# Mirror cabinet with a light, for over the basin

**Who and why**
- For people refitting small bathrooms, who want mirror, face light, socket outlet and storage in one piece above a 600 mm basin unit.

**Business**
- 10,000 a year. Factory cost at most €85.
- Maker: a bathroom furniture works. It has no edge bander.

**Size**
- 600 mm wide, to match the basin unit.
- At most 800 mm high with the light.
- At most 180 mm deep; the light may reach 220 mm from the wall.
- At most 18 kg empty.

**Use**
- An unbroken mirror of at least 330 x 480 mm.
- Nothing swings more than 420 mm forward of the mirror.
- It opens without fingers on the glass.
- Two full levels behind the mirror for bottles 130 mm tall and 80 mm across.
- Mugs 100 mm tall stay in reach with everything shut.
- At least 400 lm, falling in front of the mirror.

**Loads**
- 10 kg on the mugs' place and on the lowest level behind the mirror, 5 kg on any other level. Sag at most 3 mm.
- Stays up with 100 kg hanging on the wall fixing in all.
- A 100 N push from below (EN 14749) must not dislodge it.
- The light survives a 50 N knock down on its end.

**Wall and mains**
- Fixings go into 8 mm plugs. The fitter needs a choice of drilling points, to miss pipes and tile joints.
- 230 V supply by a 3 x 1.5 mm² cable, 8 to 9 mm across, out of the wall behind the cabinet or down from above.
- An earthed 16 A outlet (CEE 7/3) that stands a 54 N plug pull (IEC 60884-1).

**Environment**
- Daily steam. The light can be splashed: IP44.

## Design

## What the brief fixes

Width is 600. The rest is a trade between mirror, storage and reach. Three load cases matter: goods on long thin shelves, a push from below, and a knock on the end of a light that stands out over the mirror.

## Where the mirror splits

One 600 door would swing about 584 mm forward, past the 420 allowed. Two equal doors of 297.5 leave panes of 294.5, under the 330 asked. So the doors are unequal: 383 and 212 wide with 5 between them, both 536 high. The wide pane is 380 x 533. Its hinge axis lies 5.8 inside the cabinet's outer face, so the door reaches 367 mm forward of the mirror.

The doors stop short of the cabinet's foot. Below them is an open niche, 568 wide and 128 high, for mugs. A small pin under each door takes the finger, so the glass stays clean. The pins hang 12 down and still leave 114 mm.

## Choices weighed

| Question | Taken | Loses | Why |
|---|---|---|---|
| Carcass | MDF, 16 mm, lacquered all round | Faced particleboard | Its raw edges need banding, and there is no bander |
| | | Folded stainless steel | Better in steam, but too dear for €85 |
| | | MDF, 12 mm | The cabinet floor would sag 4.6 mm |
| Inner shelves | Toughened glass, 5 mm | Glass, 4 mm | Sags 3.1 mm |
| Light | 12 V, driver inside | 230 V lamp | Touchable metal in splashes would need an earth or double insulation, and mains-grade sealing |
| Outlet | Behind the narrow door | In the niche | Open to splashes |
| Hanging | Hooks and safety screws | Hooks alone | Lifts off at about 76 N |

## How far the shelves sag

The cabinet floor is 568 x 120 x 16. With 100 N spread over it and E = 3,000 MPa, it sags 5 x 100 x 568³ / (384 x 3,000 x 40,960) = 1.9 mm. The niche's bottom is deeper and sags less. The glass, 560 x 105 x 5 on supports 550 apart, sags 1.6 mm under 50 N and its own weight.

Clear height is 160 mm on the cabinet floor and 155 on the lower glass shelf, apart from 14 mm at each side where shelf supports and hinges stand out. The supports clamp the glass, so it can't tip or slide. Spare holes let each shelf move 32 up or down. Another bottle level would add about 160 mm and take the 715 overall height past 800.

## Staying on the wall

Two bought hangers, rated 50 kg each, hook over one wall plate 576 long. It has nine slots at 68 mm pitch, so the fitter can choose where to drill. The plate's ends lie in recesses in the sides. The cabinet can therefore shift 6 mm either way, and both hooks still bear over their full width.

Empty, the cabinet weighs about 154 N. A push under one side lifts it at 154 x 275 / 559 = 76 N, less than the 100 N required. So two safety screws go through the back and a rear rail into the wall. A single place for each could fall on a pipe or a tile joint, so each has four holes to choose from: 205 or 137 from the middle, at two heights 32 apart. The holes allow 0.7 mm of rise at the screw. With the inner ones in use, the hook on the pushed side rises 0.7 x 550 / 412 = 0.9 mm, while the hooks engage by 8. The rail also clamps the back to the cabinet floor.

## Light in front of the glass

The mirror's face is 161.5 from the wall. A post on the top and a forward arm put the light bar between 171 and 195, so the light falls ahead of the glass. The bar's underside is 26 above the doors, which swing clear beneath it.

A 50 N knock at the end, 150 from the middle, gives 7.5 N m. Two spigots 30 apart carry it: the nearer one takes 7,500 / 30 + 25 = 275 N, or 23 MPa in shear. The arm is an open trough and twists; its 4 mm walls see about 61 MPa, which die-cast zinc stands.

## Mains and 12 V apart

A switch box under the top holds terminals, fuse, switch, outlet and a 6 W driver. The light draws 5.5 W, of which the driver loses about 1, so the LEDs get about 4.5. A partition walls off the 12 V end. The cover comes off downward, so an electrician can connect the hung cabinet. The top stops 10 mm short of the wall to pass a cable from above, and a 50 mm hole in the back lets it in.

## Pieces, materials, processes

| Piece | Material | Process | What it asks of the shape |
|---|---|---|---|
| Sides, top, floor, bottom, rail, door carriers | MDF | Saw, bore, groove, rout, lacquer | Holes square to the faces, straight grooves, board left under blind bores |
| Back halves | MDF, 3 mm | Rout, lacquer | Round inside corner, play in the grooves |
| Pulls | Brass | Turn, knurl, chrome | Shoulder, chamfered ends |
| Wall plate | Galvanised steel, 2.5 mm | Roll-form, punch | Slots clear of the bends |
| Post, arm | Zinc | Die-cast, tap the arm, polish, chrome | Draft, cored cells |
| Arm lid | Stainless steel, 0.8 mm | Stamp | Flat |
| Bar | Aluminium 6063-T6 | Extrude, saw, drill, tap, chrome | One section |
| Diffuser | Polycarbonate | Extrude, saw | One even strip |
| End caps | ABS | Mould, chrome | Draft |
| Switch box, cover | ABS V0 | Mould | Draft, even walls |
| LED board | FR4 | Etch, place, reflow | Parts on one side |

At 10,000 a year the moulds and dies can be spread over enough pieces. Mirrors, glass shelves, hinges, cams, hangers and electrical units are bought as stock types or plain rectangles, which serves the cost.

## Order of assembly

1. Fit bolts, dowels, hangers and hinge plates to the sides.
2. Join the three cross panels to one side, slide in the taped back, add the other side and lock the cams. Screw on the rail.
3. Build the lamp, pass its plug down through post and top, and screw it on from below. Fit the switch box and plug in the lamp.
4. On site, fix the plate, hang the cabinet and drive the safety screws.
5. Lower the box's cover, connect the supply and close it.
6. Fit the shelves, then the doors with mirrors and pulls.

## Check against the brief

| Target | Verdict |
|---|---|
| 600 wide | Met |
| 800 high, 180 deep, light 220 | Met: 715, 161.5, 195 |
| 18 kg | Met by estimate: 15.7 kg, to be weighed |
| Mirror 330 x 480 | Met: 380 x 533 |
| Swing 420 | Met: 367 |
| Opens without touching the glass | Met: pins |
| Two levels for bottles 130 x 80 | Met: 155 clear between the fittings at the sides, shelf 105 deep |
| Mugs 100 | Met: 114 under the pins |
| 400 lm, ahead of the mirror | Position met; output to be tested (4.5 W must give 89 lm/W) |
| Sag 3 mm | Met only when first loaded: 1.9 at worst. Under standing goods, creep of the MDF can more than double that, past 3. A thicker or stiffened floor and bottom must be worked out before release, and their creep tested |
| 100 kg hanging | To be tested; the two hangers are rated for just this |
| 100 N from below | To be tested with the safety screws in the holes nearest the middle; rise at the screws limited to 0.7 mm |
| 50 N on the light | To be tested; stresses in spigots and arm are low, but the post's pressure on the MDF top is still to be calculated |
| Choice of drilling points, 8 mm plugs | Met sideways: nine slots for the wall plate, and four holes for each safety screw, at two heights. All suit 8 mm plugs. Not shown for a level pipe or tile joint behind the plate, whose slots lie in one row: the hangers' height travel has to be checked against it, or the plate given a second row |
| Cable 8 to 9 mm | Met from above, and out of the wall in the 17 mm between the wall plate's top and the upper edge of the hole in the back. Missed lower down: the 16 mm behind the back is too shallow for a cable to turn as it leaves the wall. Question to the buyer: may the supply always be laid to one of the two places that work, or must the gap grow, which brings the mirror forward and takes depth from the shelves? |
| Outlet, 54 N pull | Type met; pull to be tested |
| IP44 light | To be tested; seams sealed with silicone |
| Daily steam | To be tested; the MDF relies on its lacquer |
| €85 | Not costed, which must be done before release; served by MDF, stock fittings and plain panes |

One weak spot can't stand unguarded: the outlet and its box are only IP20 and rely on the closed doors, but the outlet is used with a door open over a basin. So fitting instructions, which are still to be written and packed with the cabinet, must demand a supply with a 30 mA residual current device, to guard the user while a plug is in, and a place outside the zones round a bath or shower, where such an outlet is barred.

The model still has the 16 mm gap behind the back. If the buyer wants it to grow, the depth that a 9 mm cable needs to turn has to be worked out first.

Weak spots I accept:
- The switch box takes height from the right half of the top shelf.
- A fully open wide door stands about 100 mm past the cabinet's side.
- The moulds for arm and cover have steep shut-offs that will need upkeep.

Not accepted, but open: lacquered MDF swells if its coat is broken, and the model has plain MDF. Steam tests on damaged lacquer must settle whether a moisture-resistant grade has to replace it.

design.py (build123d, millimetres) builds the pieces and their assembly, and ends with product, the parts list, where each made piece names the folder of its shop programs. Its other words: bodies: what moves as one, the first standing still; joins: how the copies of a body hold; joints: a tree, each at 0 in the pose drawn; holds_by: the pair that keeps a setting, or hand, or load; flexible: thin and springy; stops: copies that meet at the end of a range; cables: drawn only; order: each copy with the way it comes from, and how far; show: about six seconds of the product at work; stands: false if it is held, hung or bolted down; mounted: what a wall, door or bench holds; carries: the load of its use; yearly: how many are made in a year; spec: the ratings, loads, sizes and flows of such a product. Part 1 of 2:

FILE: design.py
"""Mirror cabinet with two doors, an open niche and an LED light bar. The wall is the plane y = 0."""
import math

from build123d import *


HANDS = (-1, 1)  # left and right

# Carcass. Depths are measured from the wall.
WIDTH, HEIGHT, DEPTH = 600, 680, 140
BOARD = 16
EDGE_R = 1
SETBACK = 1  # of the cross panels from the sides' fronts and ends
INNER = WIDTH / 2 - BOARD
FLOOR_Z = 153  # middle of the panel over the niche
BOTTOM_Z = SETBACK + BOARD / 2
TOP_Z = HEIGHT - BOTTOM_Z
PANEL_ZS = (BOTTOM_Z, FLOOR_Z, TOP_Z)
ROOF, CEILING = TOP_Z + BOARD / 2, TOP_Z - BOARD / 2
BACK_FACE, SEAM = 19, 0.5
BACK_T, BACK_PLAY, GROOVE_W, GROOVE_DEPTH = 3, 0.5, 3.6, 6
GROOVE_AT = BACK_FACE - BACK_T / 2
BACK_Z = BOTTOM_Z + BOARD / 2 - GROOVE_DEPTH + BACK_PLAY
BACK_W, BACK_H = INNER + GROOVE_DEPTH - BACK_PLAY, HEIGHT - 2 * BACK_Z
CABLE_WAY, MAINS_HOLE, MAINS_HOLE_DROP = 10, 50, 32

# Rear rail, screwed through the back into the floor. Two safety screws pass through it into the wall, so that the cabinet can't lift off.
RAIL_L, RAIL_H, RAIL_XS, RAIL_HOLE, RAIL_SINK, RAIL_PILOT_DEPTH = 480, 102, (-170, -40, 40, 170), 4, 7, 24
SAFETY_XS, SAFETY_UPS, SAFETY_HOLE = (205, 137), (34, 66), 5.5  # heights are over the floor's middle
SAFETY_PLACES = [(x, up) for x in SAFETY_XS for up in SAFETY_UPS]  # the fitter's choice for each screw, to miss pipes and tile joints
TAPE_W, TAPE_T, TAPE_L = 30, 0.3, 418  # folds the back's halves together above the rail

# Joints: 15 mm cams with 34 mm bolts and 8 x 30 dowels, in the 32 mm system
PITCH = 32
CAM_DEPTHS, DOWEL_DEPTHS = (48, 112), (64, 96)
CAM_D, CAM_H, CAM_BORE, CAM_IN, CAM_LOCK = 15, 12, 12.5, 34, 90
CAM_CAP_D, CAM_CAP_T = 20, 0.4  # shuts a cam's bore against steam
BOLT_THREAD, BOLT_THREAD_L, BOLT_PILOT, BOLT_BORE = 6.3, 11, 5, 8
DOWEL_D, DOWEL_L, FACE_BORE, END_BORE = 8, 30, 12, 20
PILOT, PILOT_DEPTH = 2.5, 13  # for 3.5 mm screws

# Doors
DOOR_Z, DOOR_H, DOOR_GAP, DOOR_AIR = 143, 536, 5, 2.5
WIDE_DOOR = 383
NARROW_DOOR = WIDTH - DOOR_GAP - WIDE_DOOR
MIRROR_T, MIRROR_INSET = 3, 1.5
WIDE_MIRROR, NARROW_MIRROR = ((w - 2 * MIRROR_INSET, DOOR_H - 2 * MIRROR_INSET, MIRROR_T) for w in (WIDE_DOOR, NARROW_DOOR))
PULL_D, PULL_L, PULL_IN, PULL_CHAMFER = 6, 12, 29, 0.5
PULL_SHANK, PULL_SHANK_L, PULL_HOLE, PULL_BORE = 4.1, 14, 4, 15  # the knurl raises the shank to 4.3
BUMPER_D, BUMPER_IN = 12, 20
DOOR_BACK, DOOR_MID = DEPTH + DOOR_AIR, DOOR_Z + DOOR_H / 2

# Concealed hinge with a 35 mm cup, full overlay
HINGE_YS = (-188, 188)  # from the door's middle
CUP_D, CUP_H, CUP_BORE, CUP_RIM, CUP_FLANGE, CUP_FLANGE_T = 35, 11.5, 12.5, 3, 62, 1.2
CUP_SCREWS, CUP_SCREWS_IN, HINGE_HOLE = 48, 6, 4.2
PIN_IN, PIN_OUT, HINGE_OPEN, HINGE_PLATE_T = 8.6, 10.2, 105, 2
ROW = 37  # of the system holes, behind the sides' fronts
CUP_AT = CUP_RIM + CUP_D / 2

# Glass shelves, clamped in their supports
SHELF_ZS, SHELF_ROWS = (320, 480), (31, 118)
SHELF_L, SHELF_W, SHELF_T, SHELF_REAR = 560, 105, 5, 22
SUPPORT_D, SUPPORT_PIN, SUPPORT_BORE = 5, 5.1, 9.5  # the pin's size is over its knurl
SUPPORT_L, SUPPORT_W, SUPPORT_WEB, SUPPORT_JAW, SUPPORT_MOUTH, SUPPORT_SCREW_X, PAD_T = 14, 12, 3, 4, 7, 9, 1

# Adjustable hangers. One wall plate carries both; its ends lie in recesses of the sides, which stop the cabinet after 6 either way.
HANGER_W, HANGER_L, HANGER_H, HANGER_REAR, HANGER_PILOT = 18, 60, 40, 12, 2.8
HANGER_SCREWS = ((30, 10), (62, 10), (46, 30))  # from the wall and under the top
HOOK_W, HOOK_DROP, HOOK_FINGER = 12, 24, 8
NOTCH_PLAY, NOTCH_R = 2, 4
PLATE_W, PLATE_T, PLATE_FOOT, PLATE_LIP = 576, 2.5, 26, 10
PLATE_OFFSET, PLATE_BEND, PLATE_R = 4.5, 45, 2.5
PLATE_HOLE, PLATE_HOLE_Y, PLATE_SLOT, PLATE_PITCH, PLATE_SLOTS = 5.5, 13, 10, 68, 9  # the outer slots lie under the hooks
RECESS_L, RECESS_W, RECESS_DEPTH = 76, 9, 10
PLATE_SLOPE = (PLATE_OFFSET - (2 * PLATE_R + PLATE_T) * (1 - math.cos(math.radians(PLATE_BEND)))) / math.sin(math.radians(PLATE_BEND))
PLATE_H = PLATE_FOOT + (2 * PLATE_R + PLATE_T) * math.sin(math.radians(PLATE_BEND)) + PLATE_SLOPE * math.cos(math.radians(PLATE_BEND)) + PLATE_LIP
PLATE_Z = CEILING - HOOK_DROP - PLATE_H
RECESS_Z = round(PLATE_Z + PLATE_H / 2)

# Lamp
BAR_L, BAR_W, BAR_H, BAR_R, CAP_T = 295, 24, 10, 0.8, 2.5
WINDOW, LIP = 16, 1.2
BAR_ROOF, SLOT_W, SLOT_H = 2, 19, 1.8
DIFFUSER_L, DIFFUSER_W, DIFFUSER_T = BAR_L - 1, SLOT_W - 0.4, 1.5
ROOM_H = BAR_H - BAR_ROOF - LIP - SLOT_H
ROOM_Z = BAR_H - BAR_ROOF - ROOM_H / 2
PLUG_L, PLUG_WALL, PLUG_PLAY = 4, 1.2, 0.2
LED_L, LED_W, LED_T = 280, 14, 1
LED_PAD_X, LED_PAD_Y = 2, 3.6
ARM_W, ARM_L, POST_D, POST_H, POST_AT, CAST_R = 40, 76, 16, 26, 103, 1.2
CAST_WALL, ARM_WALL, ARM_FLOOR, POST_CELL, CORE_DRAFT = 2, 4, 2.5, 7, 2.2
DRAFT, POST_DRAFT = 1, 0.6  # upright faces lean to leave the die
LID_T, LID_RIM, LID_PLAY = 0.8, 1, 0.25
LAMP_SCREW, LAMP_HOLE, LAMP_BOSS, LAMP_XS = 4, 4.5, 8, (-14, 14)
WASHER_T, LOCK_WASHER_T = 1, 0.9  # ISO 7093 and DIN 127 for M4
BAR_SCREW, BAR_HOLE, BAR_XS, BAR_SEAT = 2.5, 2.9, (-6, 6), 5.5
SPIGOT_HOLE, SPIGOT_PLAY, SPIGOT_L, SPIGOT_XS = 4, 0.1, 3.5, (-15, 15)  # the arm's spigots keep the bar level
KEY_W, KEY_T, KEY_PLAY = 17, 2.4, 0.1  # the post's key shuts the gap in the arm's rear through which the bar's screws are driven
LEAD_D, LEAD_HOLE, LEAD_WAY, PLUG_WAY = 3.4, 3.5, 9, 10  # the lamp's plug passes down through the post and the top
GROMMET_HOLE, GROMMET_BORE, GROMMET_D, GROMMET_T = 5, 3, 8, 1.5  # the lead squeezes the grommet's wall by a fifth
ARM_Z, ARM_FRONT = ROOF + POST_H, ARM_L - POST_D / 2
BAR_AT = POST_AT + ARM_FRONT + BAR_W / 2

# Switch box under the top. Its cover comes off downward and bares the terminals; a partition walls off the 12 V end of the driver.
# The driver's 1 W leaves through the walls at a rise of 6 K. Places are measured from the middle of the box's face: y forward, z down.
BOX_X, BOX_AT, BASE_H = 148, 90, 13
BOX_L, BOX_W, BOX_H, BOX_R, BOX_WALL, BOX_DRAFT = 200, 80, 46, 6, 2.2, 1.5
EAR_L, EAR_W, EAR_T, EAR_HOLE, BOX_SCREW_Y = 16, 18, 3, 4, 17
RIM_H, RIM_WALL, COVER_PLAY = 3, 1.2, 0.3
PARTITION_AT, PARTITION_T, RIB_DRAFT = (-50, 0), 1.8, 0.5
OUTLET_AT, OUTLET_CUT, OUTLET_DEPTH = (58, 0), 44, 37
SWITCH_AT, SWITCH_CUT = (22, 22), (19.2, 13)
FUSE_AT, FUSE_HOLE, FUSE_FLATS = (8, -24), 12.7, 11.9
DRIVER_AT, DRIVER_L, DRIVER_W, DRIVER_H = (-34, 21), 78, 30, 20
DRIVER_SCREW_X = 35.5  # 1 short of the ends of the lugs' slots, so that the heads pass the leads' collars
STRIP_AT, STRIP_PITCH, STRIP_SEAT, STRIP_AXIS = (-38, -19), 8, 6.4, 3.4
CABLE_D, CABLE_THICK = 8, 9  # a thin and a thick supply cable of 3 x 1.5 mm2: the clamp grips the one, the entry passes the other
CLAMP_AT, CLAMP_PITCH, CLAMP_T = (-78, -29), 20, 3
SOCKET_Z, SOCKET_D, SOCKET_FLATS, SOCKET_FLANGE, TAB_W, TAB_H, TAB_T = 9, 8, 7.3, 10.2, 20, 18, 2
EAR_X, EAR_SPAN, TAB_X = (BOX_L + EAR_L) / 2, BOX_L + 2 * EAR_L, BOX_WALL + 0.5 - BOX_L / 2
BOX_SCREWS = [(s * EAR_X, -s * BOX_SCREW_Y) for s in HANDS]
COVER_SCREWS = [(s * EAR_X, 0) for s in HANDS]
DRIVER_SCREWS = [(DRIVER_AT[0] + s * DRIVER_SCREW_X, DRIVER_AT[1]) for s in HANDS]
CLAMP_SCREWS = [(CLAMP_AT[0] + s * CLAMP_PITCH / 2, CLAMP_AT[1]) for s in HANDS]
STRIP_SCREWS = [(STRIP_AT[0], STRIP_AT[1] + s * STRIP_PITCH / 2) for s in HANDS]

# Hole patterns: purpose, diameter, depth, places on the face
SIDE_HOLES = [
    ("dowel holes", DOWEL_D, FACE_BORE, [(z, d) for z in PANEL_ZS for d in DOWEL_DEPTHS]),
    ("cam bolt holes", BOLT_PILOT, FACE_BORE, [(z, d) for z in PANEL_ZS for d in CAM_DEPTHS]),
    ("shelf holes", SUPPORT_D, SUPPORT_BORE, [(z + k * PITCH, d) for d in SHELF_ROWS for z in SHELF_ZS for k in (-1, 0, 1)]),
    ("hinge plate pilots", PILOT, PILOT_DEPTH, [(DOOR_MID + y + s * PITCH / 2, DEPTH - ROW) for y in HINGE_YS for s in HANDS]),
    ("hanger pilots", HANGER_PILOT, PILOT_DEPTH, [(CEILING - z, d) for d, z in HANGER_SCREWS])]
CAM_HOLES = [("cam bores", CAM_D, CAM_BORE, [(s * (INNER - CAM_IN), -d) for s in HANDS for d in CAM_DEPTHS])]
END_HOLES = [(BOLT_BORE, CAM_IN, CAM_DEPTHS), (DOWEL_D, END_BORE, DOWEL_DEPTHS)]
LAMP_HOLES = [("lamp screw holes", LAMP_HOLE, BOARD, [(x, -POST_AT) for x in LAMP_XS]), ("lead hole", PLUG_WAY, BOARD, [(0, -POST_AT)])]
BOX_PILOTS = [("switch box pilots", PILOT, PILOT_DEPTH, [(BOX_X + x, -BOX_AT - y) for x, y in BOX_SCREWS])]
CUP_BORES = ("hinge cup bores", CUP_D, CUP_BORE, [(CUP_AT, y) for y in HINGE_YS])
CUP_PILOTS = ("cup screw pilots", PILOT, PILOT_DEPTH, [(CUP_AT + CUP_SCREWS_IN, y + s * CUP_SCREWS / 2) for y in HINGE_YS for s in HANDS])

UP, DOWN = (Align.CENTER, Align.CENTER, Align.MIN), (Align.CENTER, Align.CENTER, Align.MAX)


def slope(height, angle):
    return height * math.tan(math.radians(angle))


def bore(holes, z=0):
    for _, d, depth, places in holes:
        with Locations(*[(x, y, z) for x, y in places]):
            Hole(d / 2, depth)


def level(builder, z):
    return [edge for edge in builder.edges() if all(abs(v.Z - z) < 0.01 for v in edge.vertices())]


def drafted(length, width, radius, z, height, draft, y=0):
    """A rounded block that narrows from its face at z; a negative height points down."""
    with BuildPart() as block:
        with BuildSketch(Plane.XY.offset(z)), Locations((0, y)):
            RectangleRounded(length, width, radius)
        extrude(amount=height, taper=draft)
    return block.part


# Carcass and doors

def make_left_side():
    with BuildPart() as side:
        Box(HEIGHT, DEPTH, BOARD, align=(Align.MIN, Align.MIN, Align.MAX))
        fillet(side.edges().filter_by(Axis.X).group_by(Axis.Y)[-1], EDGE_R)
        with Locations((HEIGHT / 2, GROOVE_AT)):
            Box(HEIGHT, GROOVE_W, GROOVE_DEPTH, align=DOWN, mode=Mode.SUBTRACT)
        with BuildSketch(), Locations((RECESS_Z, 0)):
            SlotOverall(RECESS_L, 2 * RECESS_W)
        extrude(amount=-RECESS_DEPTH, mode=Mode.SUBTRACT)
        bore(SIDE_HOLES)
    return side.part


def make_right_side():
    return mirror(make_left_side(), Plane.XZ)


def cross_panel(rear):
    """Its cam face lies on z = 0. A panel that reaches past the back has a groove for it."""
    with BuildPart() as panel:
        with Locations((0, -rear)):
            Box(2 * INNER, DEPTH - SETBACK - rear, BOARD, align=(Align.CENTER, Align.MAX, Align.MAX))
        fillet(panel.edges().filter_by(Axis.X).group_by(Axis.Y)[0], EDGE_R)
        if rear < BACK_FACE:
            with Locations((0, -GROOVE_AT, -BOARD)):
                Box(2 * INNER, GROOVE_W, GROOVE_DEPTH, align=UP, mode=Mode.SUBTRACT)
        bore(CAM_HOLES)
        for d, depth, places in END_HOLES:
            with Locations(*[Location((s * INNER, -y, -BOARD / 2), (0, s * 90, 0)) for s in HANDS for y in places]):
                Hole(d / 2, depth)
    return panel.part


def make_bottom():
    return cross_panel(0)


def make_floor():
    with BuildPart() as floor:
        add(cross_panel(BACK_FACE))
        with Locations(*[Location((x, -BACK_FACE, -BOARD / 2), (-90, 0, 0)) for x in RAIL_XS]):
            Hole(PILOT / 2, RAIL_PILOT_DEPTH)
    return floor.part


def make_top():
    with BuildPart() as top:
        add(cross_panel(CABLE_WAY))
        bore(LAMP_HOLES)
        bore(BOX_PILOTS, -BOARD)
    return top.part


def back_outline(hand):
    """One half of the back, from the seam outward; the fourth corner is the root of the hanger's notch."""
    x, y = INNER - HANGER_W - NOTCH_PLAY, CEILING - HANGER_H - NOTCH_PLAY - BACK_Z
    return [(hand * u, v) for u, v in [(SEAM / 2, 0), (SEAM / 2, BACK_H), (x, BACK_H), (x, y), (BACK_W, y), (BACK_W, 0)]]


MAINS_AT = (BOX_X + CLAMP_AT[0], CEILING - MAINS_HOLE_DROP - BACK_Z)


def back_holes(hand):
    return [("rail screw holes", RAIL_HOLE, BACK_T, [(x, FLOOR_Z - BACK_Z) for x in RAIL_XS if x * hand > 0]),
            ("safety screw holes", SAFETY_HOLE, BACK_T, [(hand * x, FLOOR_Z + up - BACK_Z) for x, up in SAFETY_PLACES])]


def back_half(hand):
    with BuildPart() as back:
        with BuildSketch() as outline:
            Polygon(*back_outline(hand)[::-hand], align=None)
            fillet(outline.vertices().sort_by_distance(back_outline(hand)[3])[0], NOTCH_R)
            if hand > 0:
                with Locations(MAINS_AT):
                    Circle(MAINS_HOLE / 2, mode=Mode.SUBTRACT)
        extrude(amount=-BACK_T)
        bore(back_holes(hand))
    return back.part


def make_left_back():
    return back_half(-1)


def make_right_back():
    return back_half(1)


def make_rear_rail():
    """Its wall face lies on z = 0, and its screws into the floor on y = 0."""
    with BuildPart() as rail:
        with Locations((0, SAFETY_UPS[-1] / 2)):
            Box(RAIL_L, RAIL_H, BOARD, align=DOWN)
        with Locations(*[(x, 0) for x in RAIL_XS]):
            CounterSinkHole(RAIL_HOLE / 2, RAIL_SINK / 2, counter_sink_angle=90)
        with Locations(*[(s * x, up) for s in HANDS for x, up in SAFETY_PLACES]):
            Hole(SAFETY_HOLE / 2)
    return rail.part


def door(width, lower):
    """Its back lies on z = 0 and its hinge edge on x = 0; lower is the sign of y at the pull."""
    with BuildPart() as carrier:
        Box(width, DOOR_H, BOARD, align=(Align.MIN, Align.CENTER, Align.MAX))
        fillet(carrier.edges().filter_by(Plane.XY), EDGE_R)
        bore([CUP_BORES, CUP_PILOTS])
        with Locations(Location((width - PULL_IN, lower * DOOR_H / 2, -BOARD / 2), (-lower * 90, 0, 0))):
            Hole(PULL_HOLE / 2, PULL_BORE)
    return carrier.part


def make_wide_door():
    return door(WIDE_DOOR, 1)


def make_narrow_door():
    return door(NARROW_DOOR, -1)


def make_pull():
    with BuildPart() as pull:
        Cylinder(PULL_D / 2, PULL_L, align=DOWN)
        Cylinder(PULL_SHANK / 2, PULL_SHANK_L, align=UP)
        ends = pull.edges().filter_by(GeomType.CIRCLE).sort_by(Axis.Z)
        chamfer([ends[0], ends[-1]], PULL_CHAMFER)
    return pull.part


def make_wall_plate():
    with BuildPart() as plate:
        with BuildSketch(Plane.YZ):
            with BuildLine():
                r = PLATE_R + PLATE_T / 2
                foot = Line((0, PLATE_T / 2), (PLATE_FOOT, PLATE_T / 2))
                out = JernArc(foot @ 1, foot % 1, r, PLATE_BEND)
                ramp = PolarLine(out @ 1, PLATE_SLOPE, PLATE_BEND)
                back = JernArc(ramp @ 1, ramp % 1, r, -PLATE_BEND)
                PolarLine(back @ 1, PLATE_LIP, 0)
            trace(line_width=PLATE_T)
        extrude(amount=PLATE_W / 2, both=True)
        with BuildSketch(), Locations((0, PLATE_HOLE_Y)), GridLocations(PLATE_PITCH, 0, PLATE_SLOTS, 1):
            SlotCenterToCenter(PLATE_SLOT, PLATE_HOLE)
        extrude(amount=PLATE_T, mode=Mode.SUBTRACT)
    return plate.part


# Lamp

def bar_section():
    """Corners and their radii: window and slots for the diffuser below, the roof for the LED board above."""
    half = [(BAR_W / 2, BAR_H, BAR_R), (BAR_W / 2, 0, BAR_R), (WINDOW / 2, 0, 0.4), (WINDOW / 2, LIP, 0.4), (SLOT_W / 2, LIP, 0.2),
            (SLOT_W / 2, LIP + SLOT_H, 0.2), (WINDOW / 2, LIP + SLOT_H, 0.4), (WINDOW / 2, BAR_H - BAR_ROOF, 0.4)]
    return [(-y, z, r) for y, z, r in half] + half[::-1]


def make_bar():
    with BuildPart() as bar:
        with BuildSketch(Plane.YZ) as section:
            Polygon(*[(y, z) for y, z, _ in bar_section()], align=None)
            for y, z, r in bar_section():
                fillet(section.vertices().sort_by_distance((y, z))[0], r)
        extrude(amount=BAR_L / 2, both=True)
        with BuildSketch(Plane.XZ), Locations((0, ROOM_Z)):
            Circle(LEAD_HOLE / 2)
            with Locations(*[(x, 0) for x in BAR_XS]):
                Circle(BAR_SCREW / 2)
            with Locations(*[(x, 0) for x in SPIGOT_XS]):
                Circle(SPIGOT_HOLE / 2)
        extrude(amount=-BAR_W, mode=Mode.SUBTRACT)
    return bar.part


def make_diffuser():
    with BuildPart() as diffuser:
        Box(DIFFUSER_L, DIFFUSER_W, DIFFUSER_T, align=UP)
    return diffuser.part


def make_led_board():
    with BuildPart() as board:
        Box(LED_L, LED_W, LED_T, align=UP)
    return board.part


def cap_plate():
    with BuildPart() as plate:
        add(drafted(BAR_W, BAR_H, BAR_R, 0, -CAP_T, DRAFT, BAR_H / 2))
        fillet(plate.edges().group_by(Axis.Z)[0], 0.5)
    return plate.part


def make_end_cap():
    w, h, y = WINDOW - 2 * PLUG_PLAY, ROOM_H - PLUG_PLAY, ROOM_Z - PLUG_PLAY / 2  # the plug lies on the diffuser
    with BuildPart() as cap:
        add(cap_plate())
        add(drafted(w, h, 1, 0, PLUG_L, DRAFT / 2, y))
        add(drafted(w - 2 * PLUG_WALL, h - 2 * PLUG_WALL, 0.8, PLUG_L, -PLUG_L, DRAFT, y), mode=Mode.SUBTRACT)
        fillet(cap.faces().filter_by_position(Axis.Z, -0.01, 0.01).sort_by(SortBy.AREA)[0].edges(), 0.5)
    return cap.part


def arm_body():
    """The arm's outside, over the middle of the post; its front is square to seat the bar."""
    with BuildPart() as body:
        add(drafted(ARM_W, ARM_L + POST_D, CAST_R, BAR_H, -BAR_H, DRAFT, -ARM_L / 2))
        split(bisect_by=Plane.XZ.offset(ARM_FRONT), keep=Keep.BOTTOM)
    return body.part


ARM_MID, ARM_LEDGE, KEY_Y = (POST_D - ARM_L) / 2, BAR_H - LID_T, (POST_D - KEY_T) / 2 - 0.3

def arm_hollow():
    """A trough between stiff walls, a bay for the lead between the screws' bosses, and a slot that cores the rear."""
    trough, rear = ARM_FRONT - ARM_WALL - LAMP_BOSS / 2, (POST_D - LAMP_BOSS) / 2 - CAST_WALL
    pockets = [(ARM_W - 2 * ARM_WALL, trough, -(trough + LAMP_BOSS) / 2), (2 * LAMP_XS[1] - LAMP_BOSS, POST_D - 2 * CAST_WALL, 0),
               (ARM_W - 2 * CAST_WALL, rear, (LAMP_BOSS + rear) / 2)]
    with BuildPart() as hollow:
        for width, length, y in pockets:
            add(drafted(width, length, 0.9, ARM_LEDGE, ARM_FLOOR - ARM_LEDGE, CORE_DRAFT, y))
    return hollow.part

def make_arm():
    with BuildPart() as arm:
        add(arm_body())
        add(drafted(ARM_W - 2 * LID_RIM, ARM_L - 2 * LID_RIM, 0.8, BAR_H, -LID_T, CORE_DRAFT, ARM_MID), mode=Mode.SUBTRACT)
        add(arm_hollow(), mode=Mode.SUBTRACT)
        fillet(level(arm, ARM_FLOOR), 0.5)
        gap = KEY_W + 2 * (KEY_PLAY + slope(BAR_H, CORE_DRAFT))
        add(drafted(gap, gap, 0.9, BAR_H, -BAR_H, CORE_DRAFT, KEY_Y + (KEY_W - KEY_T) / 2), mode=Mode.SUBTRACT)
        with Locations(*[(x, ARM_WALL - ARM_FRONT, ROOM_Z - BAR_SCREW) for x in BAR_XS]):  # square seats for the screws' heads
            Box(BAR_SEAT, 1, ARM_LEDGE - ROOM_Z + BAR_SCREW, align=(Align.CENTER, Align.MIN, Align.MIN), mode=Mode.SUBTRACT)
        with Locations(*[(x, 0) for x in LAMP_XS]):
            Hole(LAMP_SCREW / 2)
        with Locations((0, 0, ARM_FLOOR)):
            CounterBoreHole(GROMMET_HOLE / 2, LEAD_WAY / 2, ARM_FLOOR - GROMMET_T)
        with Locations(Location((0, -ARM_FRONT, ROOM_Z), (90, 0, 0))):
            Hole(LEAD_HOLE / 2, 2 * ARM_WALL)
            with Locations(*[(x, 0) for x in BAR_XS]):
                Hole(BAR_HOLE / 2, 2 * ARM_WALL)
            with Locations(*[(x, 0) for x in SPIGOT_XS]):
                r = (SPIGOT_HOLE - SPIGOT_PLAY) / 2
                Cone(r, r - slope(SPIGOT_L, DRAFT), SPIGOT_L, align=UP)
    return arm.part


LID_W, LID_L, LID_R = ARM_W - 2 * (LID_RIM + LID_PLAY), ARM_L - 2 * (LID_RIM + LID_PLAY), 1


def make_arm_lid():
    with BuildPart() as lid:
        with BuildSketch():
            RectangleRounded(LID_W, LID_L, LID_R)
        extrude(amount=LID_T)
    return lid.part


POST_SWELL = 2 * (slope(POST_H, POST_DRAFT) - slope(BAR_H, DRAFT))  # its head is flush with the arm


def post_body():
    with BuildPart() as body:
        add(drafted(ARM_W + POST_SWELL, POST_D + POST_SWELL, CAST_R, 0, POST_H, POST_DRAFT))
        add(drafted(KEY_W, KEY_T, 0.8, POST_H, ARM_LEDGE - KEY_PLAY, DRAFT, KEY_Y))
    return body.part


def make_post():
    """Three cells; the webs between them carry the screws' clamp down to the top."""
    with BuildPart() as post:
        add(post_body())
        for xs, length in ((LAMP_XS, POST_CELL), ([0], 2 * (LAMP_XS[1] - CAST_WALL) - POST_CELL)):
            cell = drafted(length, POST_D - 2 * CAST_WALL, 1.5, 0, POST_H - CAST_WALL, 2 * POST_DRAFT)
            with Locations(*[(x, 0) for x in xs]):
                add(cell, mode=Mode.SUBTRACT)
        fillet(level(post, POST_H - CAST_WALL), 0.6)
        with Locations(*[(x, 0) for x in LAMP_XS]):
            Hole(LAMP_HOLE / 2)
        Hole(LEAD_WAY / 2)
    return post.part


# Switch box

def box_outline(inset, z, height, length=BOX_L):
    """A drafted block on the cover's outline, less inset all round."""
    return drafted(length - 2 * inset, BOX_W - 2 * inset, BOX_R - inset, z, height, BOX_DRAFT)


BASE_FLARE, RIM_IN = slope(BASE_H, BOX_DRAFT), BOX_WALL + COVER_PLAY
BOSSES = [(BOX_SCREWS, 7.4, BASE_H, EAR_HOLE, BASE_H), (COVER_SCREWS + DRIVER_SCREWS + CLAMP_SCREWS, 7, BASE_H, 2.8, BASE_H - 1.5),
          (STRIP_SCREWS, 5, 9, 1.8, 7.5)]  # places, diameter and height of the boss, mean diameter and depth of its hole


def box_body():
    """A plinth with a rim that locates the cover and a slotted tab for the lamp's socket."""
    with BuildPart() as body:
        add(box_outline(RIM_IN, 0, RIM_H))
        add(box_outline(RIM_IN + RIM_WALL, RIM_H, -RIM_H), mode=Mode.SUBTRACT)
        with Locations((CLAMP_AT[0], -BOX_W / 2)):
            Box(CABLE_THICK + 1, BOX_W / 2, RIM_H, align=UP, mode=Mode.SUBTRACT)
        add(box_outline(-BASE_FLARE, -BASE_H, BASE_H, EAR_SPAN))
        with Locations((TAB_X + TAB_T / 2, DRIVER_AT[1])):
            add(drafted(TAB_T, TAB_W, 0.5, 0, TAB_H, RIB_DRAFT))
            add(drafted(TAB_W, SOCKET_FLATS + 0.4, 0.5, TAB_H, SOCKET_Z - SOCKET_D / 2 - TAB_H, RIB_DRAFT), mode=Mode.SUBTRACT)
        for places, _, _, hole, depth in BOSSES:
            with Locations(*places):
                Cone((hole - slope(depth, DRAFT)) / 2, (hole + slope(depth, DRAFT)) / 2, depth, align=DOWN, mode=Mode.SUBTRACT)
    return body.part


def box_hollow():
    """The plinth's hidden side, round the bosses."""
    with BuildPart() as hollow:
        add(box_outline(BOX_WALL - BASE_FLARE, -BASE_H, BASE_H - BOX_WALL, EAR_SPAN))
        for places, boss, height, _, _ in BOSSES:
            with Locations(*[(x, y, -BOX_WALL) for x, y in places]):
                Cone(boss / 2, boss / 2 + slope(height - BOX_WALL, DRAFT), height - BOX_WALL, align=DOWN, mode=Mode.SUBTRACT)
        fillet(level(hollow, -BOX_WALL), 0.8)
    return hollow.part


def make_switch_box():
    with BuildPart() as box:
        add(box_body())
        add(box_hollow(), mode=Mode.SUBTRACT)
    return box.part


def cover_body():
    with BuildPart() as body:
        add(box_outline(0, 0, BOX_H))
        fillet(body.edges().group_by(Axis.Z)[-1], 3)
        add(drafted(EAR_SPAN, EAR_W, BOX_R, 0, EAR_T, BOX_DRAFT))
        fillet([edge for edge in level(body, EAR_T) if abs(edge.center().X) < BOX_L / 2], 1.5)
    return body.part


def cover_hollow():
    """Two rooms. The partition between them reaches the box's face, and straddles the driver and the rim."""
    (x, y), floor = PARTITION_AT, BOX_H - BOX_WALL
    with BuildPart() as hollow:
        add(box_outline(BOX_WALL, 0, floor))
        for length, width, place in ((BOX_W, PARTITION_T, (x - BOX_W / 2, y)), (PARTITION_T, BOX_W + PARTITION_T, (x, y + BOX_W / 2))):
            with Locations(place):
                add(drafted(length, width, 0.6, floor, -floor, RIB_DRAFT), mode=Mode.SUBTRACT)
        fillet(level(hollow, floor), 0.5)
        with Locations((x, DRIVER_AT[1])):
            add(drafted(10, DRIVER_W + 4 * COVER_PLAY, 1, 0, DRIVER_H + COVER_PLAY, RIB_DRAFT))
        add(box_outline(BOX_WALL, 0, RIM_H + COVER_PLAY) - box_outline(RIM_IN + RIM_WALL + COVER_PLAY, RIM_H + COVER_PLAY, -RIM_H - COVER_PLAY))
    return hollow.part


def keyed_hole(d, flats):
    with BuildSketch() as hole:
        Circle(d / 2)
        Rectangle(d, flats, mode=Mode.INTERSECT)
    return hole.sketch


def make_box_cover():
    with BuildPart() as cover:
        add(cover_body())
        add(cover_hollow(), mode=Mode.SUBTRACT)
        with BuildSketch(Plane.XY.offset(BOX_H)):
            with Locations(OUTLET_AT):
                Rectangle(OUTLET_CUT, OUTLET_CUT)
            with Locations(SWITCH_AT):
                Rectangle(SWITCH_CUT[1], SWITCH_CUT[0] + 0.2)
            with Locations(FUSE_AT):
                add(keyed_hole(FUSE_HOLE, FUSE_FLATS))
        extrude(amount=-BOX_WALL, mode=Mode.SUBTRACT)
        with Locations(*COVER_SCREWS):
            Hole(EAR_HOLE / 2)
        for wall, along, d, z in ((Plane.XZ.offset(BOX_W / 2), CLAMP_AT[0], CABLE_THICK, CABLE_THICK / 2), (Plane.YZ.offset(-BOX_L / 2), DRIVER_AT[1], SOCKET_FLANGE, SOCKET_Z)):
            with BuildSketch(wall) as notch, Locations((along, 0)):  # for the supply cable and for the lamp's socket
                Trapezoid(d + 1.8, z + d / 2 + 0.4, 87, align=(Align.CENTER, Align.MIN))
                fillet(notch.vertices().group_by(Axis.Y)[-1], d / 2)
            extrude(amount=1.5 * BOX_WALL, both=True, mode=Mode.SUBTRACT)
    return cover.part


# Bought parts

def make_pane(length, width, thickness):
    with BuildPart() as pane:
        Box(length, width, thickness, align=DOWN)
        chamfer(pane.edges().filter_by(Plane.XY), 0.4)
    return pane.part


def make_tape():
    with BuildPart() as tape:
        Box(TAPE_W, TAPE_L, TAPE_T, align=(Align.CENTER, Align.MAX, Align.MAX))
    return tape.part


def make_screw(d, length, head):
    r = d / 2
    tip, point, top = {"countersunk": (0.05 * d, 1.2 * d, [(r, -r), (d, 0), (0, 0)]),
                       "tapping": (0.1 * d, 0.8 * d, [(r, 0), (0.95 * d, 0), (0.95 * d, 0.45 * d), (0.62 * d, 0.8 * d), (0, 0.8 * d)]),
                       "socket": (0.38 * d, 0.12 * d, [(r, 0), (0.9 * d, 0), (0.9 * d, d), (0, d)])}[head]
    with BuildPart() as screw:
        with BuildSketch(Plane.XZ):
            Polygon((0, -length), (tip, -length), (r, point - length), *top, align=None)
        revolve(axis=Axis.Z)
        with BuildSketch(Plane.XY.offset(top[-1][1])):
            if head == "socket":
                RegularPolygon(0.4 * d, 6, major_radius=False)
            else:
                Rectangle(d, d / 5)
                Rectangle(d / 5, d)
        extrude(amount=-0.4 * d, mode=Mode.SUBTRACT)
    return screw.part


def make_ring(outer, inner, height):
    with BuildPart() as ring:
        Cylinder(outer / 2, height, align=UP)
        Hole(inner / 2)
    return ring.part


HINGE_X = DOOR_AIR + ROW  # the plate's screws, behind the door
HINGE_CUP_Z = CUP_AT - BOARD


def make_hinge_plate():
    with BuildPart() as plate:
        with BuildSketch(), Locations((HINGE_X, 0)):
            SlotOverall(PITCH + 14, 14, rotation=90)
            Rectangle(38, 16)
        extrude(amount=HINGE_PLATE_T)
        with Locations((HINGE_X, 0, HINGE_PLATE_T)):
            Box(36, 10, 7, align=UP)  # the rail that the arm slides and clips on
            with GridLocations(0, PITCH, 1, 2):
                CounterSinkHole(HINGE_HOLE / 2, 3.5, counter_sink_angle=90)
    return plate.part


def make_hinge_arm():
    z = 11 - PIN_OUT
    with BuildPart() as arm:
        with Locations((HINGE_X - 3, 0, HINGE_PLATE_T)):
            Box(46, 13, 10, align=UP)
        fillet(arm.edges().filter_by(Axis.X).group_by(Axis.Z)[-1], 1.5)
        with Locations((HINGE_X + 2, 0, HINGE_PLATE_T)):
            Box(40, 10.05, 7, align=UP, mode=Mode.SUBTRACT)
        with BuildSketch(Plane.XZ), Locations((HINGE_X + 18, HINGE_PLATE_T + 7)):  # the clip drops behind the rail
            Polygon((0, 0), (0, -0.6), (2, 0), align=None)
        extrude(amount=4, both=True)
        with Locations((HINGE_X - 17, 0, 12), (HINGE_X + 8, 0, 12)):  # screws for side and depth
            Cylinder(3.2, 1.6)
            Box(5, 1, 1.6, mode=Mode.SUBTRACT)
        with BuildSketch(Plane.XZ):  # neck
            Polygon((-PIN_IN - 2.1, z), (3, z), (HINGE_X - 25, 5), (HINGE_X - 25, 12), (5, z + 5), (-PIN_IN - 2.1, z + 5), align=None)
            with Locations((-PIN_IN - 1.35, 6 - PIN_OUT)):
                Rectangle(1.5, 12)
            with Locations((-PIN_IN, -PIN_OUT)):
                Circle(1.5)
        extrude(amount=3.8, both=True)
        with Locations(Location((-PIN_IN, 0, -PIN_OUT), (90, 0, 0))):
            Cylinder(1.03, 10, mode=Mode.SUBTRACT)
    return arm.part


def make_hinge_cup():
    with BuildPart() as cup:
        with BuildSketch(Plane.YZ), Locations((0, HINGE_CUP_Z)):  # flange
            Circle(CUP_D / 2 + 1.2)
            with Locations((0, CUP_SCREWS_IN)):
                SlotOverall(CUP_FLANGE, 13)
                with GridLocations(CUP_SCREWS, 0, 2, 1):
                    Circle(HINGE_HOLE / 2, mode=Mode.SUBTRACT)
        extrude(amount=CUP_FLANGE_T)
        with Locations(Location((CUP_FLANGE_T, 0, HINGE_CUP_Z), (0, 90, 0))):
            Cylinder(CUP_D / 2 - 0.25, CUP_H + CUP_FLANGE_T, align=DOWN)
            Hole(CUP_D / 2 - 0.8, CUP_H + 0.7)
        with Locations(Location((-PIN_IN, 0, -PIN_OUT), (90, 0, 0))):
            Cylinder(1, 14.8)
    return cup.part


def make_cam_bolt():
    r = BOLT_THREAD / 2
    with BuildPart() as bolt:
        with BuildSketch(Plane.XZ):
            Polygon((0, -BOLT_THREAD_L), (r - 1, -BOLT_THREAD_L), (r, 1 - BOLT_THREAD_L), (r, 0), (3.75, 0), (3.75, 1.5), (3, 1.5), (3, 24.9),
                    (2, 25.9), (2, 29.9), (3.4, 30.4), (3.4, 31.6), (2.6, 32.4), (0, 32.4), align=None)
        revolve(axis=Axis.Z)
        with Locations((0, 0, 32.4)), PolarLocations(0, 2, angular_range=180):
            Box(4, 1, 3.6, mode=Mode.SUBTRACT)
    return bolt.part


def make_cam():
    with BuildPart() as cam:
        Cylinder(CAM_D / 2, CAM_H, align=DOWN)
        with Locations((1.1, 0, -3)):  # off-centre track that draws the bolt's head in
            Cylinder(5, CAM_H, align=DOWN, mode=Mode.SUBTRACT)
        with BuildSketch(Plane.XZ), Locations((CAM_D * 0.45, -BOARD / 2)):  # slot for the neck
            Rectangle(CAM_D / 2, 4.6)
        revolve(axis=Axis.Z, revolution_arc=200, mode=Mode.SUBTRACT)
        with BuildSketch(Plane.YZ), Locations((0, -BOARD)):  # mouth, open below
            SlotCenterToCenter(BOARD, 7.4, rotation=90)
        extrude(amount=CAM_D, mode=Mode.SUBTRACT)
        with PolarLocations(0, 2, angular_range=180):
            Box(7.5, 1.3, 4.4, mode=Mode.SUBTRACT)
    return cam.part


def make_cam_cap():
    with BuildPart() as cap:
        Cylinder(CAM_CAP_D / 2, CAM_CAP_T, align=UP)
    return cap.part


def make_dowel():
    with BuildPart() as dowel:
        Cylinder(DOWEL_D / 2, DOWEL_L)
        chamfer(dowel.edges().filter_by(GeomType.CIRCLE), 1)
        with PolarLocations(DOWEL_D / 2, 16, 11.25):
            Cylinder(0.4, DOWEL_L, mode=Mode.SUBTRACT)
    return dowel.part


def make_shelf_support():
    """A jaw on a pin: the glass lies on a pad in its mouth, under a nylon screw."""
    with BuildPart() as support:
        with Locations((0, 0, -SUPPORT_JAW)):
            Box(SUPPORT_L, SUPPORT_W, SUPPORT_MOUTH + 2 * SUPPORT_JAW, align=(Align.MIN, Align.CENTER, Align.MIN))
        fillet(support.edges().filter_by(Axis.Z).group_by(Axis.X)[-1], 3)
        with Locations((SUPPORT_WEB, 0)):
            Box(SUPPORT_L, SUPPORT_W, SUPPORT_MOUTH, align=(Align.MIN, Align.CENTER, Align.MIN), mode=Mode.SUBTRACT)
        with Locations((SUPPORT_SCREW_X, 0, SUPPORT_MOUTH + SUPPORT_JAW)):
            Hole(2, SUPPORT_JAW)
        with BuildSketch(Plane.YZ):
            Circle(SUPPORT_PIN / 2)
        extrude(amount=1.5 - SUPPORT_BORE)
        chamfer(support.edges().group_by(Axis.X)[0], 0.5)
    return support.part


def make_support_pad():
    with BuildPart() as pad:
        Cylinder(4.5, PAD_T, align=UP)
    return pad.part


def make_support_screw():
    with BuildPart() as screw:
        Cylinder(2, 6, align=UP)
        chamfer(screw.edges().filter_by(GeomType.CIRCLE), 0.4)
        with BuildSketch(Plane.XY.offset(6)):
            RegularPolygon(1, 6, major_radius=False)
        extrude(amount=-2.5, mode=Mode.SUBTRACT)
    return screw.part


def make_bumper():
    with BuildPart() as bumper:
        Cone(BUMPER_D / 2, BUMPER_D / 2 - 0.8, DOOR_AIR + SETBACK, align=UP)
        fillet(bumper.edges().group_by(Axis.Z)[-1], 1.1)
    return bumper.part


def make_hanger_box():
    with BuildPart() as box:
        with Locations((0, -HANGER_REAR)):
            Box(HANGER_W, HANGER_L, HANGER_H, align=(Align.CENTER, Align.MAX, Align.MAX))
        fillet(box.edges().filter_by(Axis.X).group_by(Axis.Y)[0], 4)
        with Locations(*[Location((s * HANGER_W / 2, -d, -z), (0, s * 90, 0)) for s in HANDS for d, z in HANGER_SCREWS]):
            CounterSinkHole(2.1, 4, counter_sink_angle=90)
        with Locations(*[Location((0, -HANGER_REAR - HANGER_L, -z), (90, 0, 0)) for z in (18, 30)]):  # screws for height and depth
            Hole(4, 2)
            Cylinder(3.5, 2, align=DOWN)
            Box(5, 1, 2, mode=Mode.SUBTRACT)
    return box.part


def make_hanger_hook():
    with BuildPart() as hook:
        with BuildSketch(Plane.YZ), Locations((0, -HOOK_DROP)):
            Polygon((-HANGER_REAR, 0), (-PLATE_OFFSET, 0), (-PLATE_OFFSET, 1 - HOOK_FINGER), (1 - PLATE_OFFSET, -HOOK_FINGER),
                    (-1, -HOOK_FINGER), (-1, 6), (-5, 10), (-HANGER_REAR, 10), align=None)
        extrude(amount=HOOK_W / 2, both=True)
    return hook.part


DRIVER_LUG, DRIVER_LEAD_X, DRIVER_LEAD_Z = 3, 32, 12.4


def make_driver():
    with BuildPart() as case:
        Box(DRIVER_L - 18, DRIVER_W, DRIVER_H, align=UP)
        fillet(case.edges().filter_by(Axis.Z), 2)
        fillet(case.faces().sort_by(Axis.Z)[-1].edges(), 1.2)
        with BuildSketch():  # lugs
            RectangleRounded(DRIVER_L, 0.6 * DRIVER_W, 3)
            with GridLocations(DRIVER_L, 0, 2, 1):
                SlotOverall(13, 4, mode=Mode.SUBTRACT)
        extrude(amount=DRIVER_LUG)
        with Locations(Location((0, 0, DRIVER_LEAD_Z), (0, 90, 0))):  # the leads' collars
            Cylinder(4.2, 2 * DRIVER_LEAD_X)
    return case.part


STRIP_TUBE_L, STRIP_SCREW_Y = 12.5, 4.2


def make_strip_housing():
    with BuildPart() as housing:
        Box(3 * STRIP_PITCH - 3, 5.1, 2.5, align=UP)
        with GridLocations(STRIP_PITCH, 0, 3, 1):
            Box(STRIP_PITCH - 1, 16.5, STRIP_SEAT, align=UP)
            with GridLocations(0, 2 * STRIP_SCREW_Y, 1, 2):
                Cylinder(3.05, 13, align=UP)
                with Locations((0, 0, 13)):
                    CounterBoreHole(1.75, 2.25, 7.4, 13 - STRIP_AXIS)
            with Locations(Location((0, 0, STRIP_AXIS), (90, 0, 0))):
                Hole(2.23)
        with GridLocations(STRIP_PITCH, 0, 2, 1):
            Hole(1.35)
    return housing.part


def make_strip_clamps():
    with BuildPart() as clamps:
        with GridLocations(STRIP_PITCH, 0, 3, 1):
            with Locations(Location((0, 0, STRIP_AXIS), (90, 0, 0))):
                Cylinder(2.2, STRIP_TUBE_L)
                Cylinder(1.4, STRIP_TUBE_L, mode=Mode.SUBTRACT)
            with Locations((0, 0, 11.5)), GridLocations(0, 2 * STRIP_SCREW_Y, 1, 2):
                Cylinder(1.25, 6.7, align=DOWN)
                Cylinder(2, 1.75, align=DOWN)
                Box(5, 0.8, 1.8, mode=Mode.SUBTRACT)
    return clamps.part


SWITCH_DEPTH, SWITCH_TAB, SWITCH_TAB_XS, SWITCH_TILT, SWITCH_PIVOT = 12.5, 7.5, (0, 7), 10, 1


def make_switch():
    length, width = SWITCH_CUT
    with BuildPart() as housing:
        add(drafted(21, 15, 1, 0, 2, 5))
        Box(length - 0.3, width - 0.3, SWITCH_DEPTH, align=DOWN)
        with BuildSketch(Plane.XZ):  # snap wedges
            Polygon((length / 2 - 0.2, -0.8), (length / 2 + 0.55, -2.9), (length / 2 - 0.2, -8.1), align=None)
            mirror(about=Plane.YZ)
        extrude(amount=2.9, both=True)
        with Locations((0, 0, -4.6)):
            Box(length - 2.3, width - 1.7, 10, align=UP, mode=Mode.SUBTRACT)
        with Locations(Location((0, 0, SWITCH_PIVOT), (90, 0, 0))):
            Cylinder(0.65, width - 0.8, mode=Mode.SUBTRACT)
        with Locations(*[(x, 0, -SWITCH_DEPTH) for x in SWITCH_TAB_XS]):
            Box(0.8, 4.8, SWITCH_TAB, align=DOWN)
    return housing.part


def make_rocker():
    r = SWITCH_CUT[0] / 2 - 1.3
    with BuildPart() as rocker:
        with BuildSketch(Plane.XZ), Locations(Location((0, SWITCH_PIVOT), SWITCH_TILT)):
            Circle(r)
            Polygon((0, 1.3), (-r, 1.3 + slope(r, SWITCH_TILT)), (-r, -2), (r, -2), (r, 1.3 + slope(r, SWITCH_TILT)), align=None, mode=Mode.INTERSECT)
        extrude(amount=SWITCH_CUT[1] / 2 - 1, both=True)
        with Locations(Location((0, 0, SWITCH_PIVOT), (90, 0, 0))):
            Cylinder(0.6, SWITCH_CUT[1] - 0.9)
    return rocker.part


OUTLET_TAB, OUTLET_TAB_PITCH = 4, 12

def make_outlet():
    """CEE 7/3: a well of 39 x 17.5, holes for pins 19 long and 19 apart, earth clips at the rim."""
    with BuildPart() as outlet:
        add(drafted(50, 50, 3, 0, 3, 5))
        Box(OUTLET_CUT - 0.3, OUTLET_CUT - 0.3, OUTLET_DEPTH, align=DOWN)
        with BuildSketch(Plane.XZ, Plane.YZ), Locations((OUTLET_CUT / 2 - 0.2, -BOX_WALL - 0.2)):  # snap wedges
            Polygon((0, 0), (0, -8), (0.9, -0.5), (0.9, 0), align=None)
            mirror(about=Plane.YZ)
        extrude(amount=6, both=True)
        with Locations((0, 0, 3)):
            Hole(19.5, 17.5)
            with GridLocations(19, 0, 2, 1):
                Hole(2.6, 17.5 + 19 + 1.5)
            with GridLocations(0, 37, 1, 2):
                Box(4, 3, 17.5, align=DOWN)
        with Locations((0, 0, -OUTLET_DEPTH)), GridLocations(0, OUTLET_TAB_PITCH, 1, 3):
            Box(6, 6, OUTLET_TAB, align=DOWN)
    return outlet.part


FUSE_DEPTH, FUSE_TAB, FUSE_TAB_X = 24, 5, 4

def make_fuse_holder():
    """The cap turns out with a coin and brings the 5 x 20 fuse with it."""
    with BuildPart() as holder:
        with BuildSketch():
            add(keyed_hole(FUSE_HOLE - 0.3, FUSE_FLATS - 0.3))
        extrude(amount=-FUSE_DEPTH)
        Cylinder(7.5, 2.5, align=UP)
        Cylinder(5.5, 5, align=UP)
        with Locations((0, 0, 5)):
            Box(8, 1.5, 4, mode=Mode.SUBTRACT)
        with BuildSketch(Plane.XZ), Locations((FUSE_HOLE / 2 - 0.5, -BOX_WALL - 0.2)):  # snap wedges
            Polygon((0, 0), (0, -6), (1.1, -0.5), (1.1, 0), align=None)
            mirror(about=Plane.YZ)
        extrude(amount=1.5, both=True)
        with Locations((0, 0, -FUSE_DEPTH)), GridLocations(2 * FUSE_TAB_X, 0, 2, 1):
            Box(0.8, 4.8, FUSE_TAB, align=DOWN)
    return holder.part


def make_cable_clamp():
    """A saddle that squeezes the cable's sheath by a tenth."""
    r = CABLE_THICK / 2
    with BuildPart() as clamp:
        with BuildSketch(Plane.XZ):
            Rectangle(CLAMP_PITCH + 8, 2 * CLAMP_T)
            SlotOverall(1.8 * CABLE_D + 4, 2 * r + 4, rotation=90)
            SlotOverall(1.8 * CABLE_D, 2 * r, rotation=90, mode=Mode.SUBTRACT)
            split(bisect_by=Plane.XZ, keep=Keep.BOTTOM)
        extrude(amount=4, both=True)
        with GridLocations(CLAMP_PITCH, 0, 2, 1):
            Hole(EAR_HOLE / 2)
    return clamp.part


SOCKET_RIM, SOCKET_L, SOCKET_TAG, SOCKET_TAG_YS = 1.5, 12, 5, (0, -2.6)  # tags of pin and sleeve
BARREL_D, BARREL_BORE, BARREL_L, BARREL_PIN, GRIP_D, GRIP_L = 3.5, 1.35, 8.5, 1.3, 7, 22  # DC plug 3.5 x 1.35


def make_lamp_socket():
    with BuildPart() as socket:
        with BuildSketch():
            add(keyed_hole(SOCKET_D, SOCKET_FLATS))
        extrude(amount=-SOCKET_L)
        Cylinder(SOCKET_FLANGE / 2, SOCKET_RIM, align=UP)
        with Locations((0, 0, SOCKET_RIM)):
            CounterBoreHole(BARREL_D / 2, BARREL_D / 2 + 0.2, 3, BARREL_L + 0.5)  # the sleeve's spring grips the barrel
        with Locations((0, 0, SOCKET_RIM - 1)):
            Cylinder(BARREL_PIN / 2, BARREL_L, align=DOWN)
        with Locations(*[(0, y, -SOCKET_L) for y in SOCKET_TAG_YS]):
            Box(1.6, 0.3, SOCKET_TAG, align=DOWN)
    return socket.part


def make_socket_nut():
    with BuildPart() as nut:
        with BuildSketch():
            RegularPolygon(5, 6, major_radius=False, rotation=30)
            Circle(SOCKET_D / 2, mode=Mode.SUBTRACT)
        extrude(amount=-2)
    return nut.part


def make_lamp_plug():
    r, hole = GRIP_D / 2, BARREL_BORE / 2
    with BuildPart() as plug:
        with BuildSketch(Plane.XZ):
            Polygon((0, 0), (hole, 0), (hole, -BARREL_L), (BARREL_D / 2, -BARREL_L), (BARREL_D / 2, 0), (r, 0), (r, 15), (r - 1, GRIP_L), (0, GRIP_L), align=None)
        revolve(axis=Axis.Z)
    return plug.part


def make_grommet():
    with BuildPart() as grommet:
        with Locations((0, 0, GROMMET_T / 2), (0, 0, -1.5 * GROMMET_T)):
            Cylinder(GROMMET_D / 2, GROMMET_T)
        fillet(grommet.edges(), 0.6)
        Cylinder(GROMMET_HOLE / 2, GROMMET_T, align=DOWN)
        Hole(GROMMET_BORE / 2)
    return grommet.part


def make_sealant():
    """It beds the lead's cores in their hole through arm and bar."""
    with BuildPart() as sealant:
        with BuildSketch(Plane.XZ.offset(ARM_FRONT - ARM_WALL)), Locations((0, ROOM_Z)):
            Circle(LEAD_HOLE / 2)
        extrude(amount=ARM_WALL + (BAR_W - WINDOW) / 2)
    return sealant.part


def make_lock_washer():
    with BuildPart() as washer:
        add(make_ring(7.6, 4.6, LOCK_WASHER_T))
        with Locations(Location((3.8, 0, LOCK_WASHER_T / 2), (30, 0, 0))):
            Box(3.8, 0.3, 4, mode=Mode.SUBTRACT)
    return washer.part


# Places. s is -1 on the left and 1 on the right.

DOOR_WIDTH = {-1: WIDE_DOOR, 1: NARROW_DOOR}


def on_side(s, depth, z):
    """On a side's inner face: z into the cabinet, x toward the wall."""
    return Plane((s * INNER, -depth, z), x_dir=(0, 1, 0), z_dir=(-s, 0, 0)).location


def on_door(s, x=0, y=0, z=0):
    return Plane((s * WIDTH / 2, -DOOR_BACK, DOOR_MID), x_dir=(-s, 0, 0), z_dir=(0, 1, 0)).location * Pos(x, y, z)


FLIP = Rot(0, 180, 0)
PANELS = {"Bottom": Pos(0, 0, BOTTOM_Z - BOARD / 2) * FLIP, "Floor": Pos(0, 0, FLOOR_Z - BOARD / 2) * FLIP, "Top": Pos(0, 0, ROOF)}
CAMS = [Plane((s * (INNER - CAM_IN), -d, p.position.Z), x_dir=(s, 0, 0), z_dir=p.z_axis.direction).location * Rot(0, 0, -CAM_LOCK)
        for s in HANDS for p in PANELS.values() for d in CAM_DEPTHS]
HINGES = [on_side(s, DOOR_BACK, DOOR_MID + y) for s in HANDS for y in HINGE_YS]
HANGERS = [Pos(s * (INNER - HANGER_W / 2), 0, CEILING) for s in HANDS]
SUPPORTS = [Pos(s * INNER, -d, z) * Rot(0, 0, 90 + 90 * s) for z in SHELF_ZS for s in HANDS for d in SHELF_ROWS]
BACK = Pos(0, -BACK_FACE, BACK_Z) * Rot(90, 0, 0)
RAIL = Pos(0, 0, FLOOR_Z) * Rot(90, 0, 0) * FLIP
SAFETIES = [Pos(s * SAFETY_XS[0], -BACK_FACE, FLOOR_Z + SAFETY_UPS[0]) * Rot(90, 0, 0) for s in HANDS]
POST, ARM, BAR = Pos(0, -POST_AT, ROOF), Pos(0, -POST_AT, ARM_Z), Pos(0, -BAR_AT, ARM_Z)
LED, GROMMET = BAR * Pos(0, 0, BAR_H - BAR_ROOF) * FLIP, ARM * Pos(0, 0, GROMMET_T)
BOX = Pos(BOX_X, -BOX_AT, CEILING - BASE_H) * Rot(180, 0, 0)
DRIVER, STRIP, CLAMP = BOX * Pos(*DRIVER_AT) * Rot(0, 0, 180), BOX * Pos(*STRIP_AT) * Rot(0, 0, 90), BOX * Pos(*CLAMP_AT)
SWITCH, FUSE, OUTLET = BOX * Pos(*SWITCH_AT, BOX_H) * Rot(0, 0, 90), BOX * Pos(*FUSE_AT, BOX_H), BOX * Pos(*OUTLET_AT, BOX_H)
SOCKET = BOX * Pos(TAB_X, DRIVER_AT[1], SOCKET_Z) * Rot(0, -90, 0)
LAMP_PLUG = SOCKET * Pos(0, 0, SOCKET_RIM)

if __name__ == "__main__":
    cam, cam_bolt, dowel, support = make_cam(), make_cam_bolt(), make_dowel(), make_shelf_support()
    hinge_arm, hinge_cup, hinge_screw = make_hinge_arm(), make_hinge_cup(), make_screw(3.5, 15, "countersunk")
    hanger_screw, short_screw = make_screw(4, 30, "countersunk"), make_screw(3.5, 13, "tapping")
    cup_screw_z = CUP_FLANGE_T + 3.5 - HINGE_HOLE / 2
    assembly = Compound(children=[
        on_side(-1, 0, 0) * Rot(0, 0, 90) * make_left_side(),  # Left side-1
        on_side(1, 0, 0) * Rot(0, 0, -90) * make_right_side(),  # Right side-1
        PANELS["Bottom"] * make_bottom(),  # Bottom-1
        PANELS["Floor"] * make_floor(),  # Floor-1
        PANELS["Top"] * make_top(),  # Top-1
        BACK * make_left_back(),  # Left back-1
        BACK * make_right_back(),  # Right back-1
        BACK * Pos(0, CEILING - BACK_Z - 2, -BACK_T) * make_tape(),  # Tape-1
        RAIL * make_rear_rail(),  # Rear rail-1
        *[RAIL * Pos(x, 0) * make_screw(3.5, 40, "countersunk") for x in RAIL_XS],  # Rail screw
        *[place * make_ring(15, 5.3, WASHER_T) for place in SAFETIES],  # Safety washer
        *[place * Pos(0, 0, WASHER_T) * make_screw(4.8, 70, "tapping") for place in SAFETIES],  # Safety screw
        *[place * cam for place in CAMS],  # Cam
        *[place * make_cam_cap() for place in CAMS],  # Cam cap
        *[on_side(s, d, z) * cam_bolt for s in HANDS for z in PANEL_ZS for d in CAM_DEPTHS],  # Cam bolt
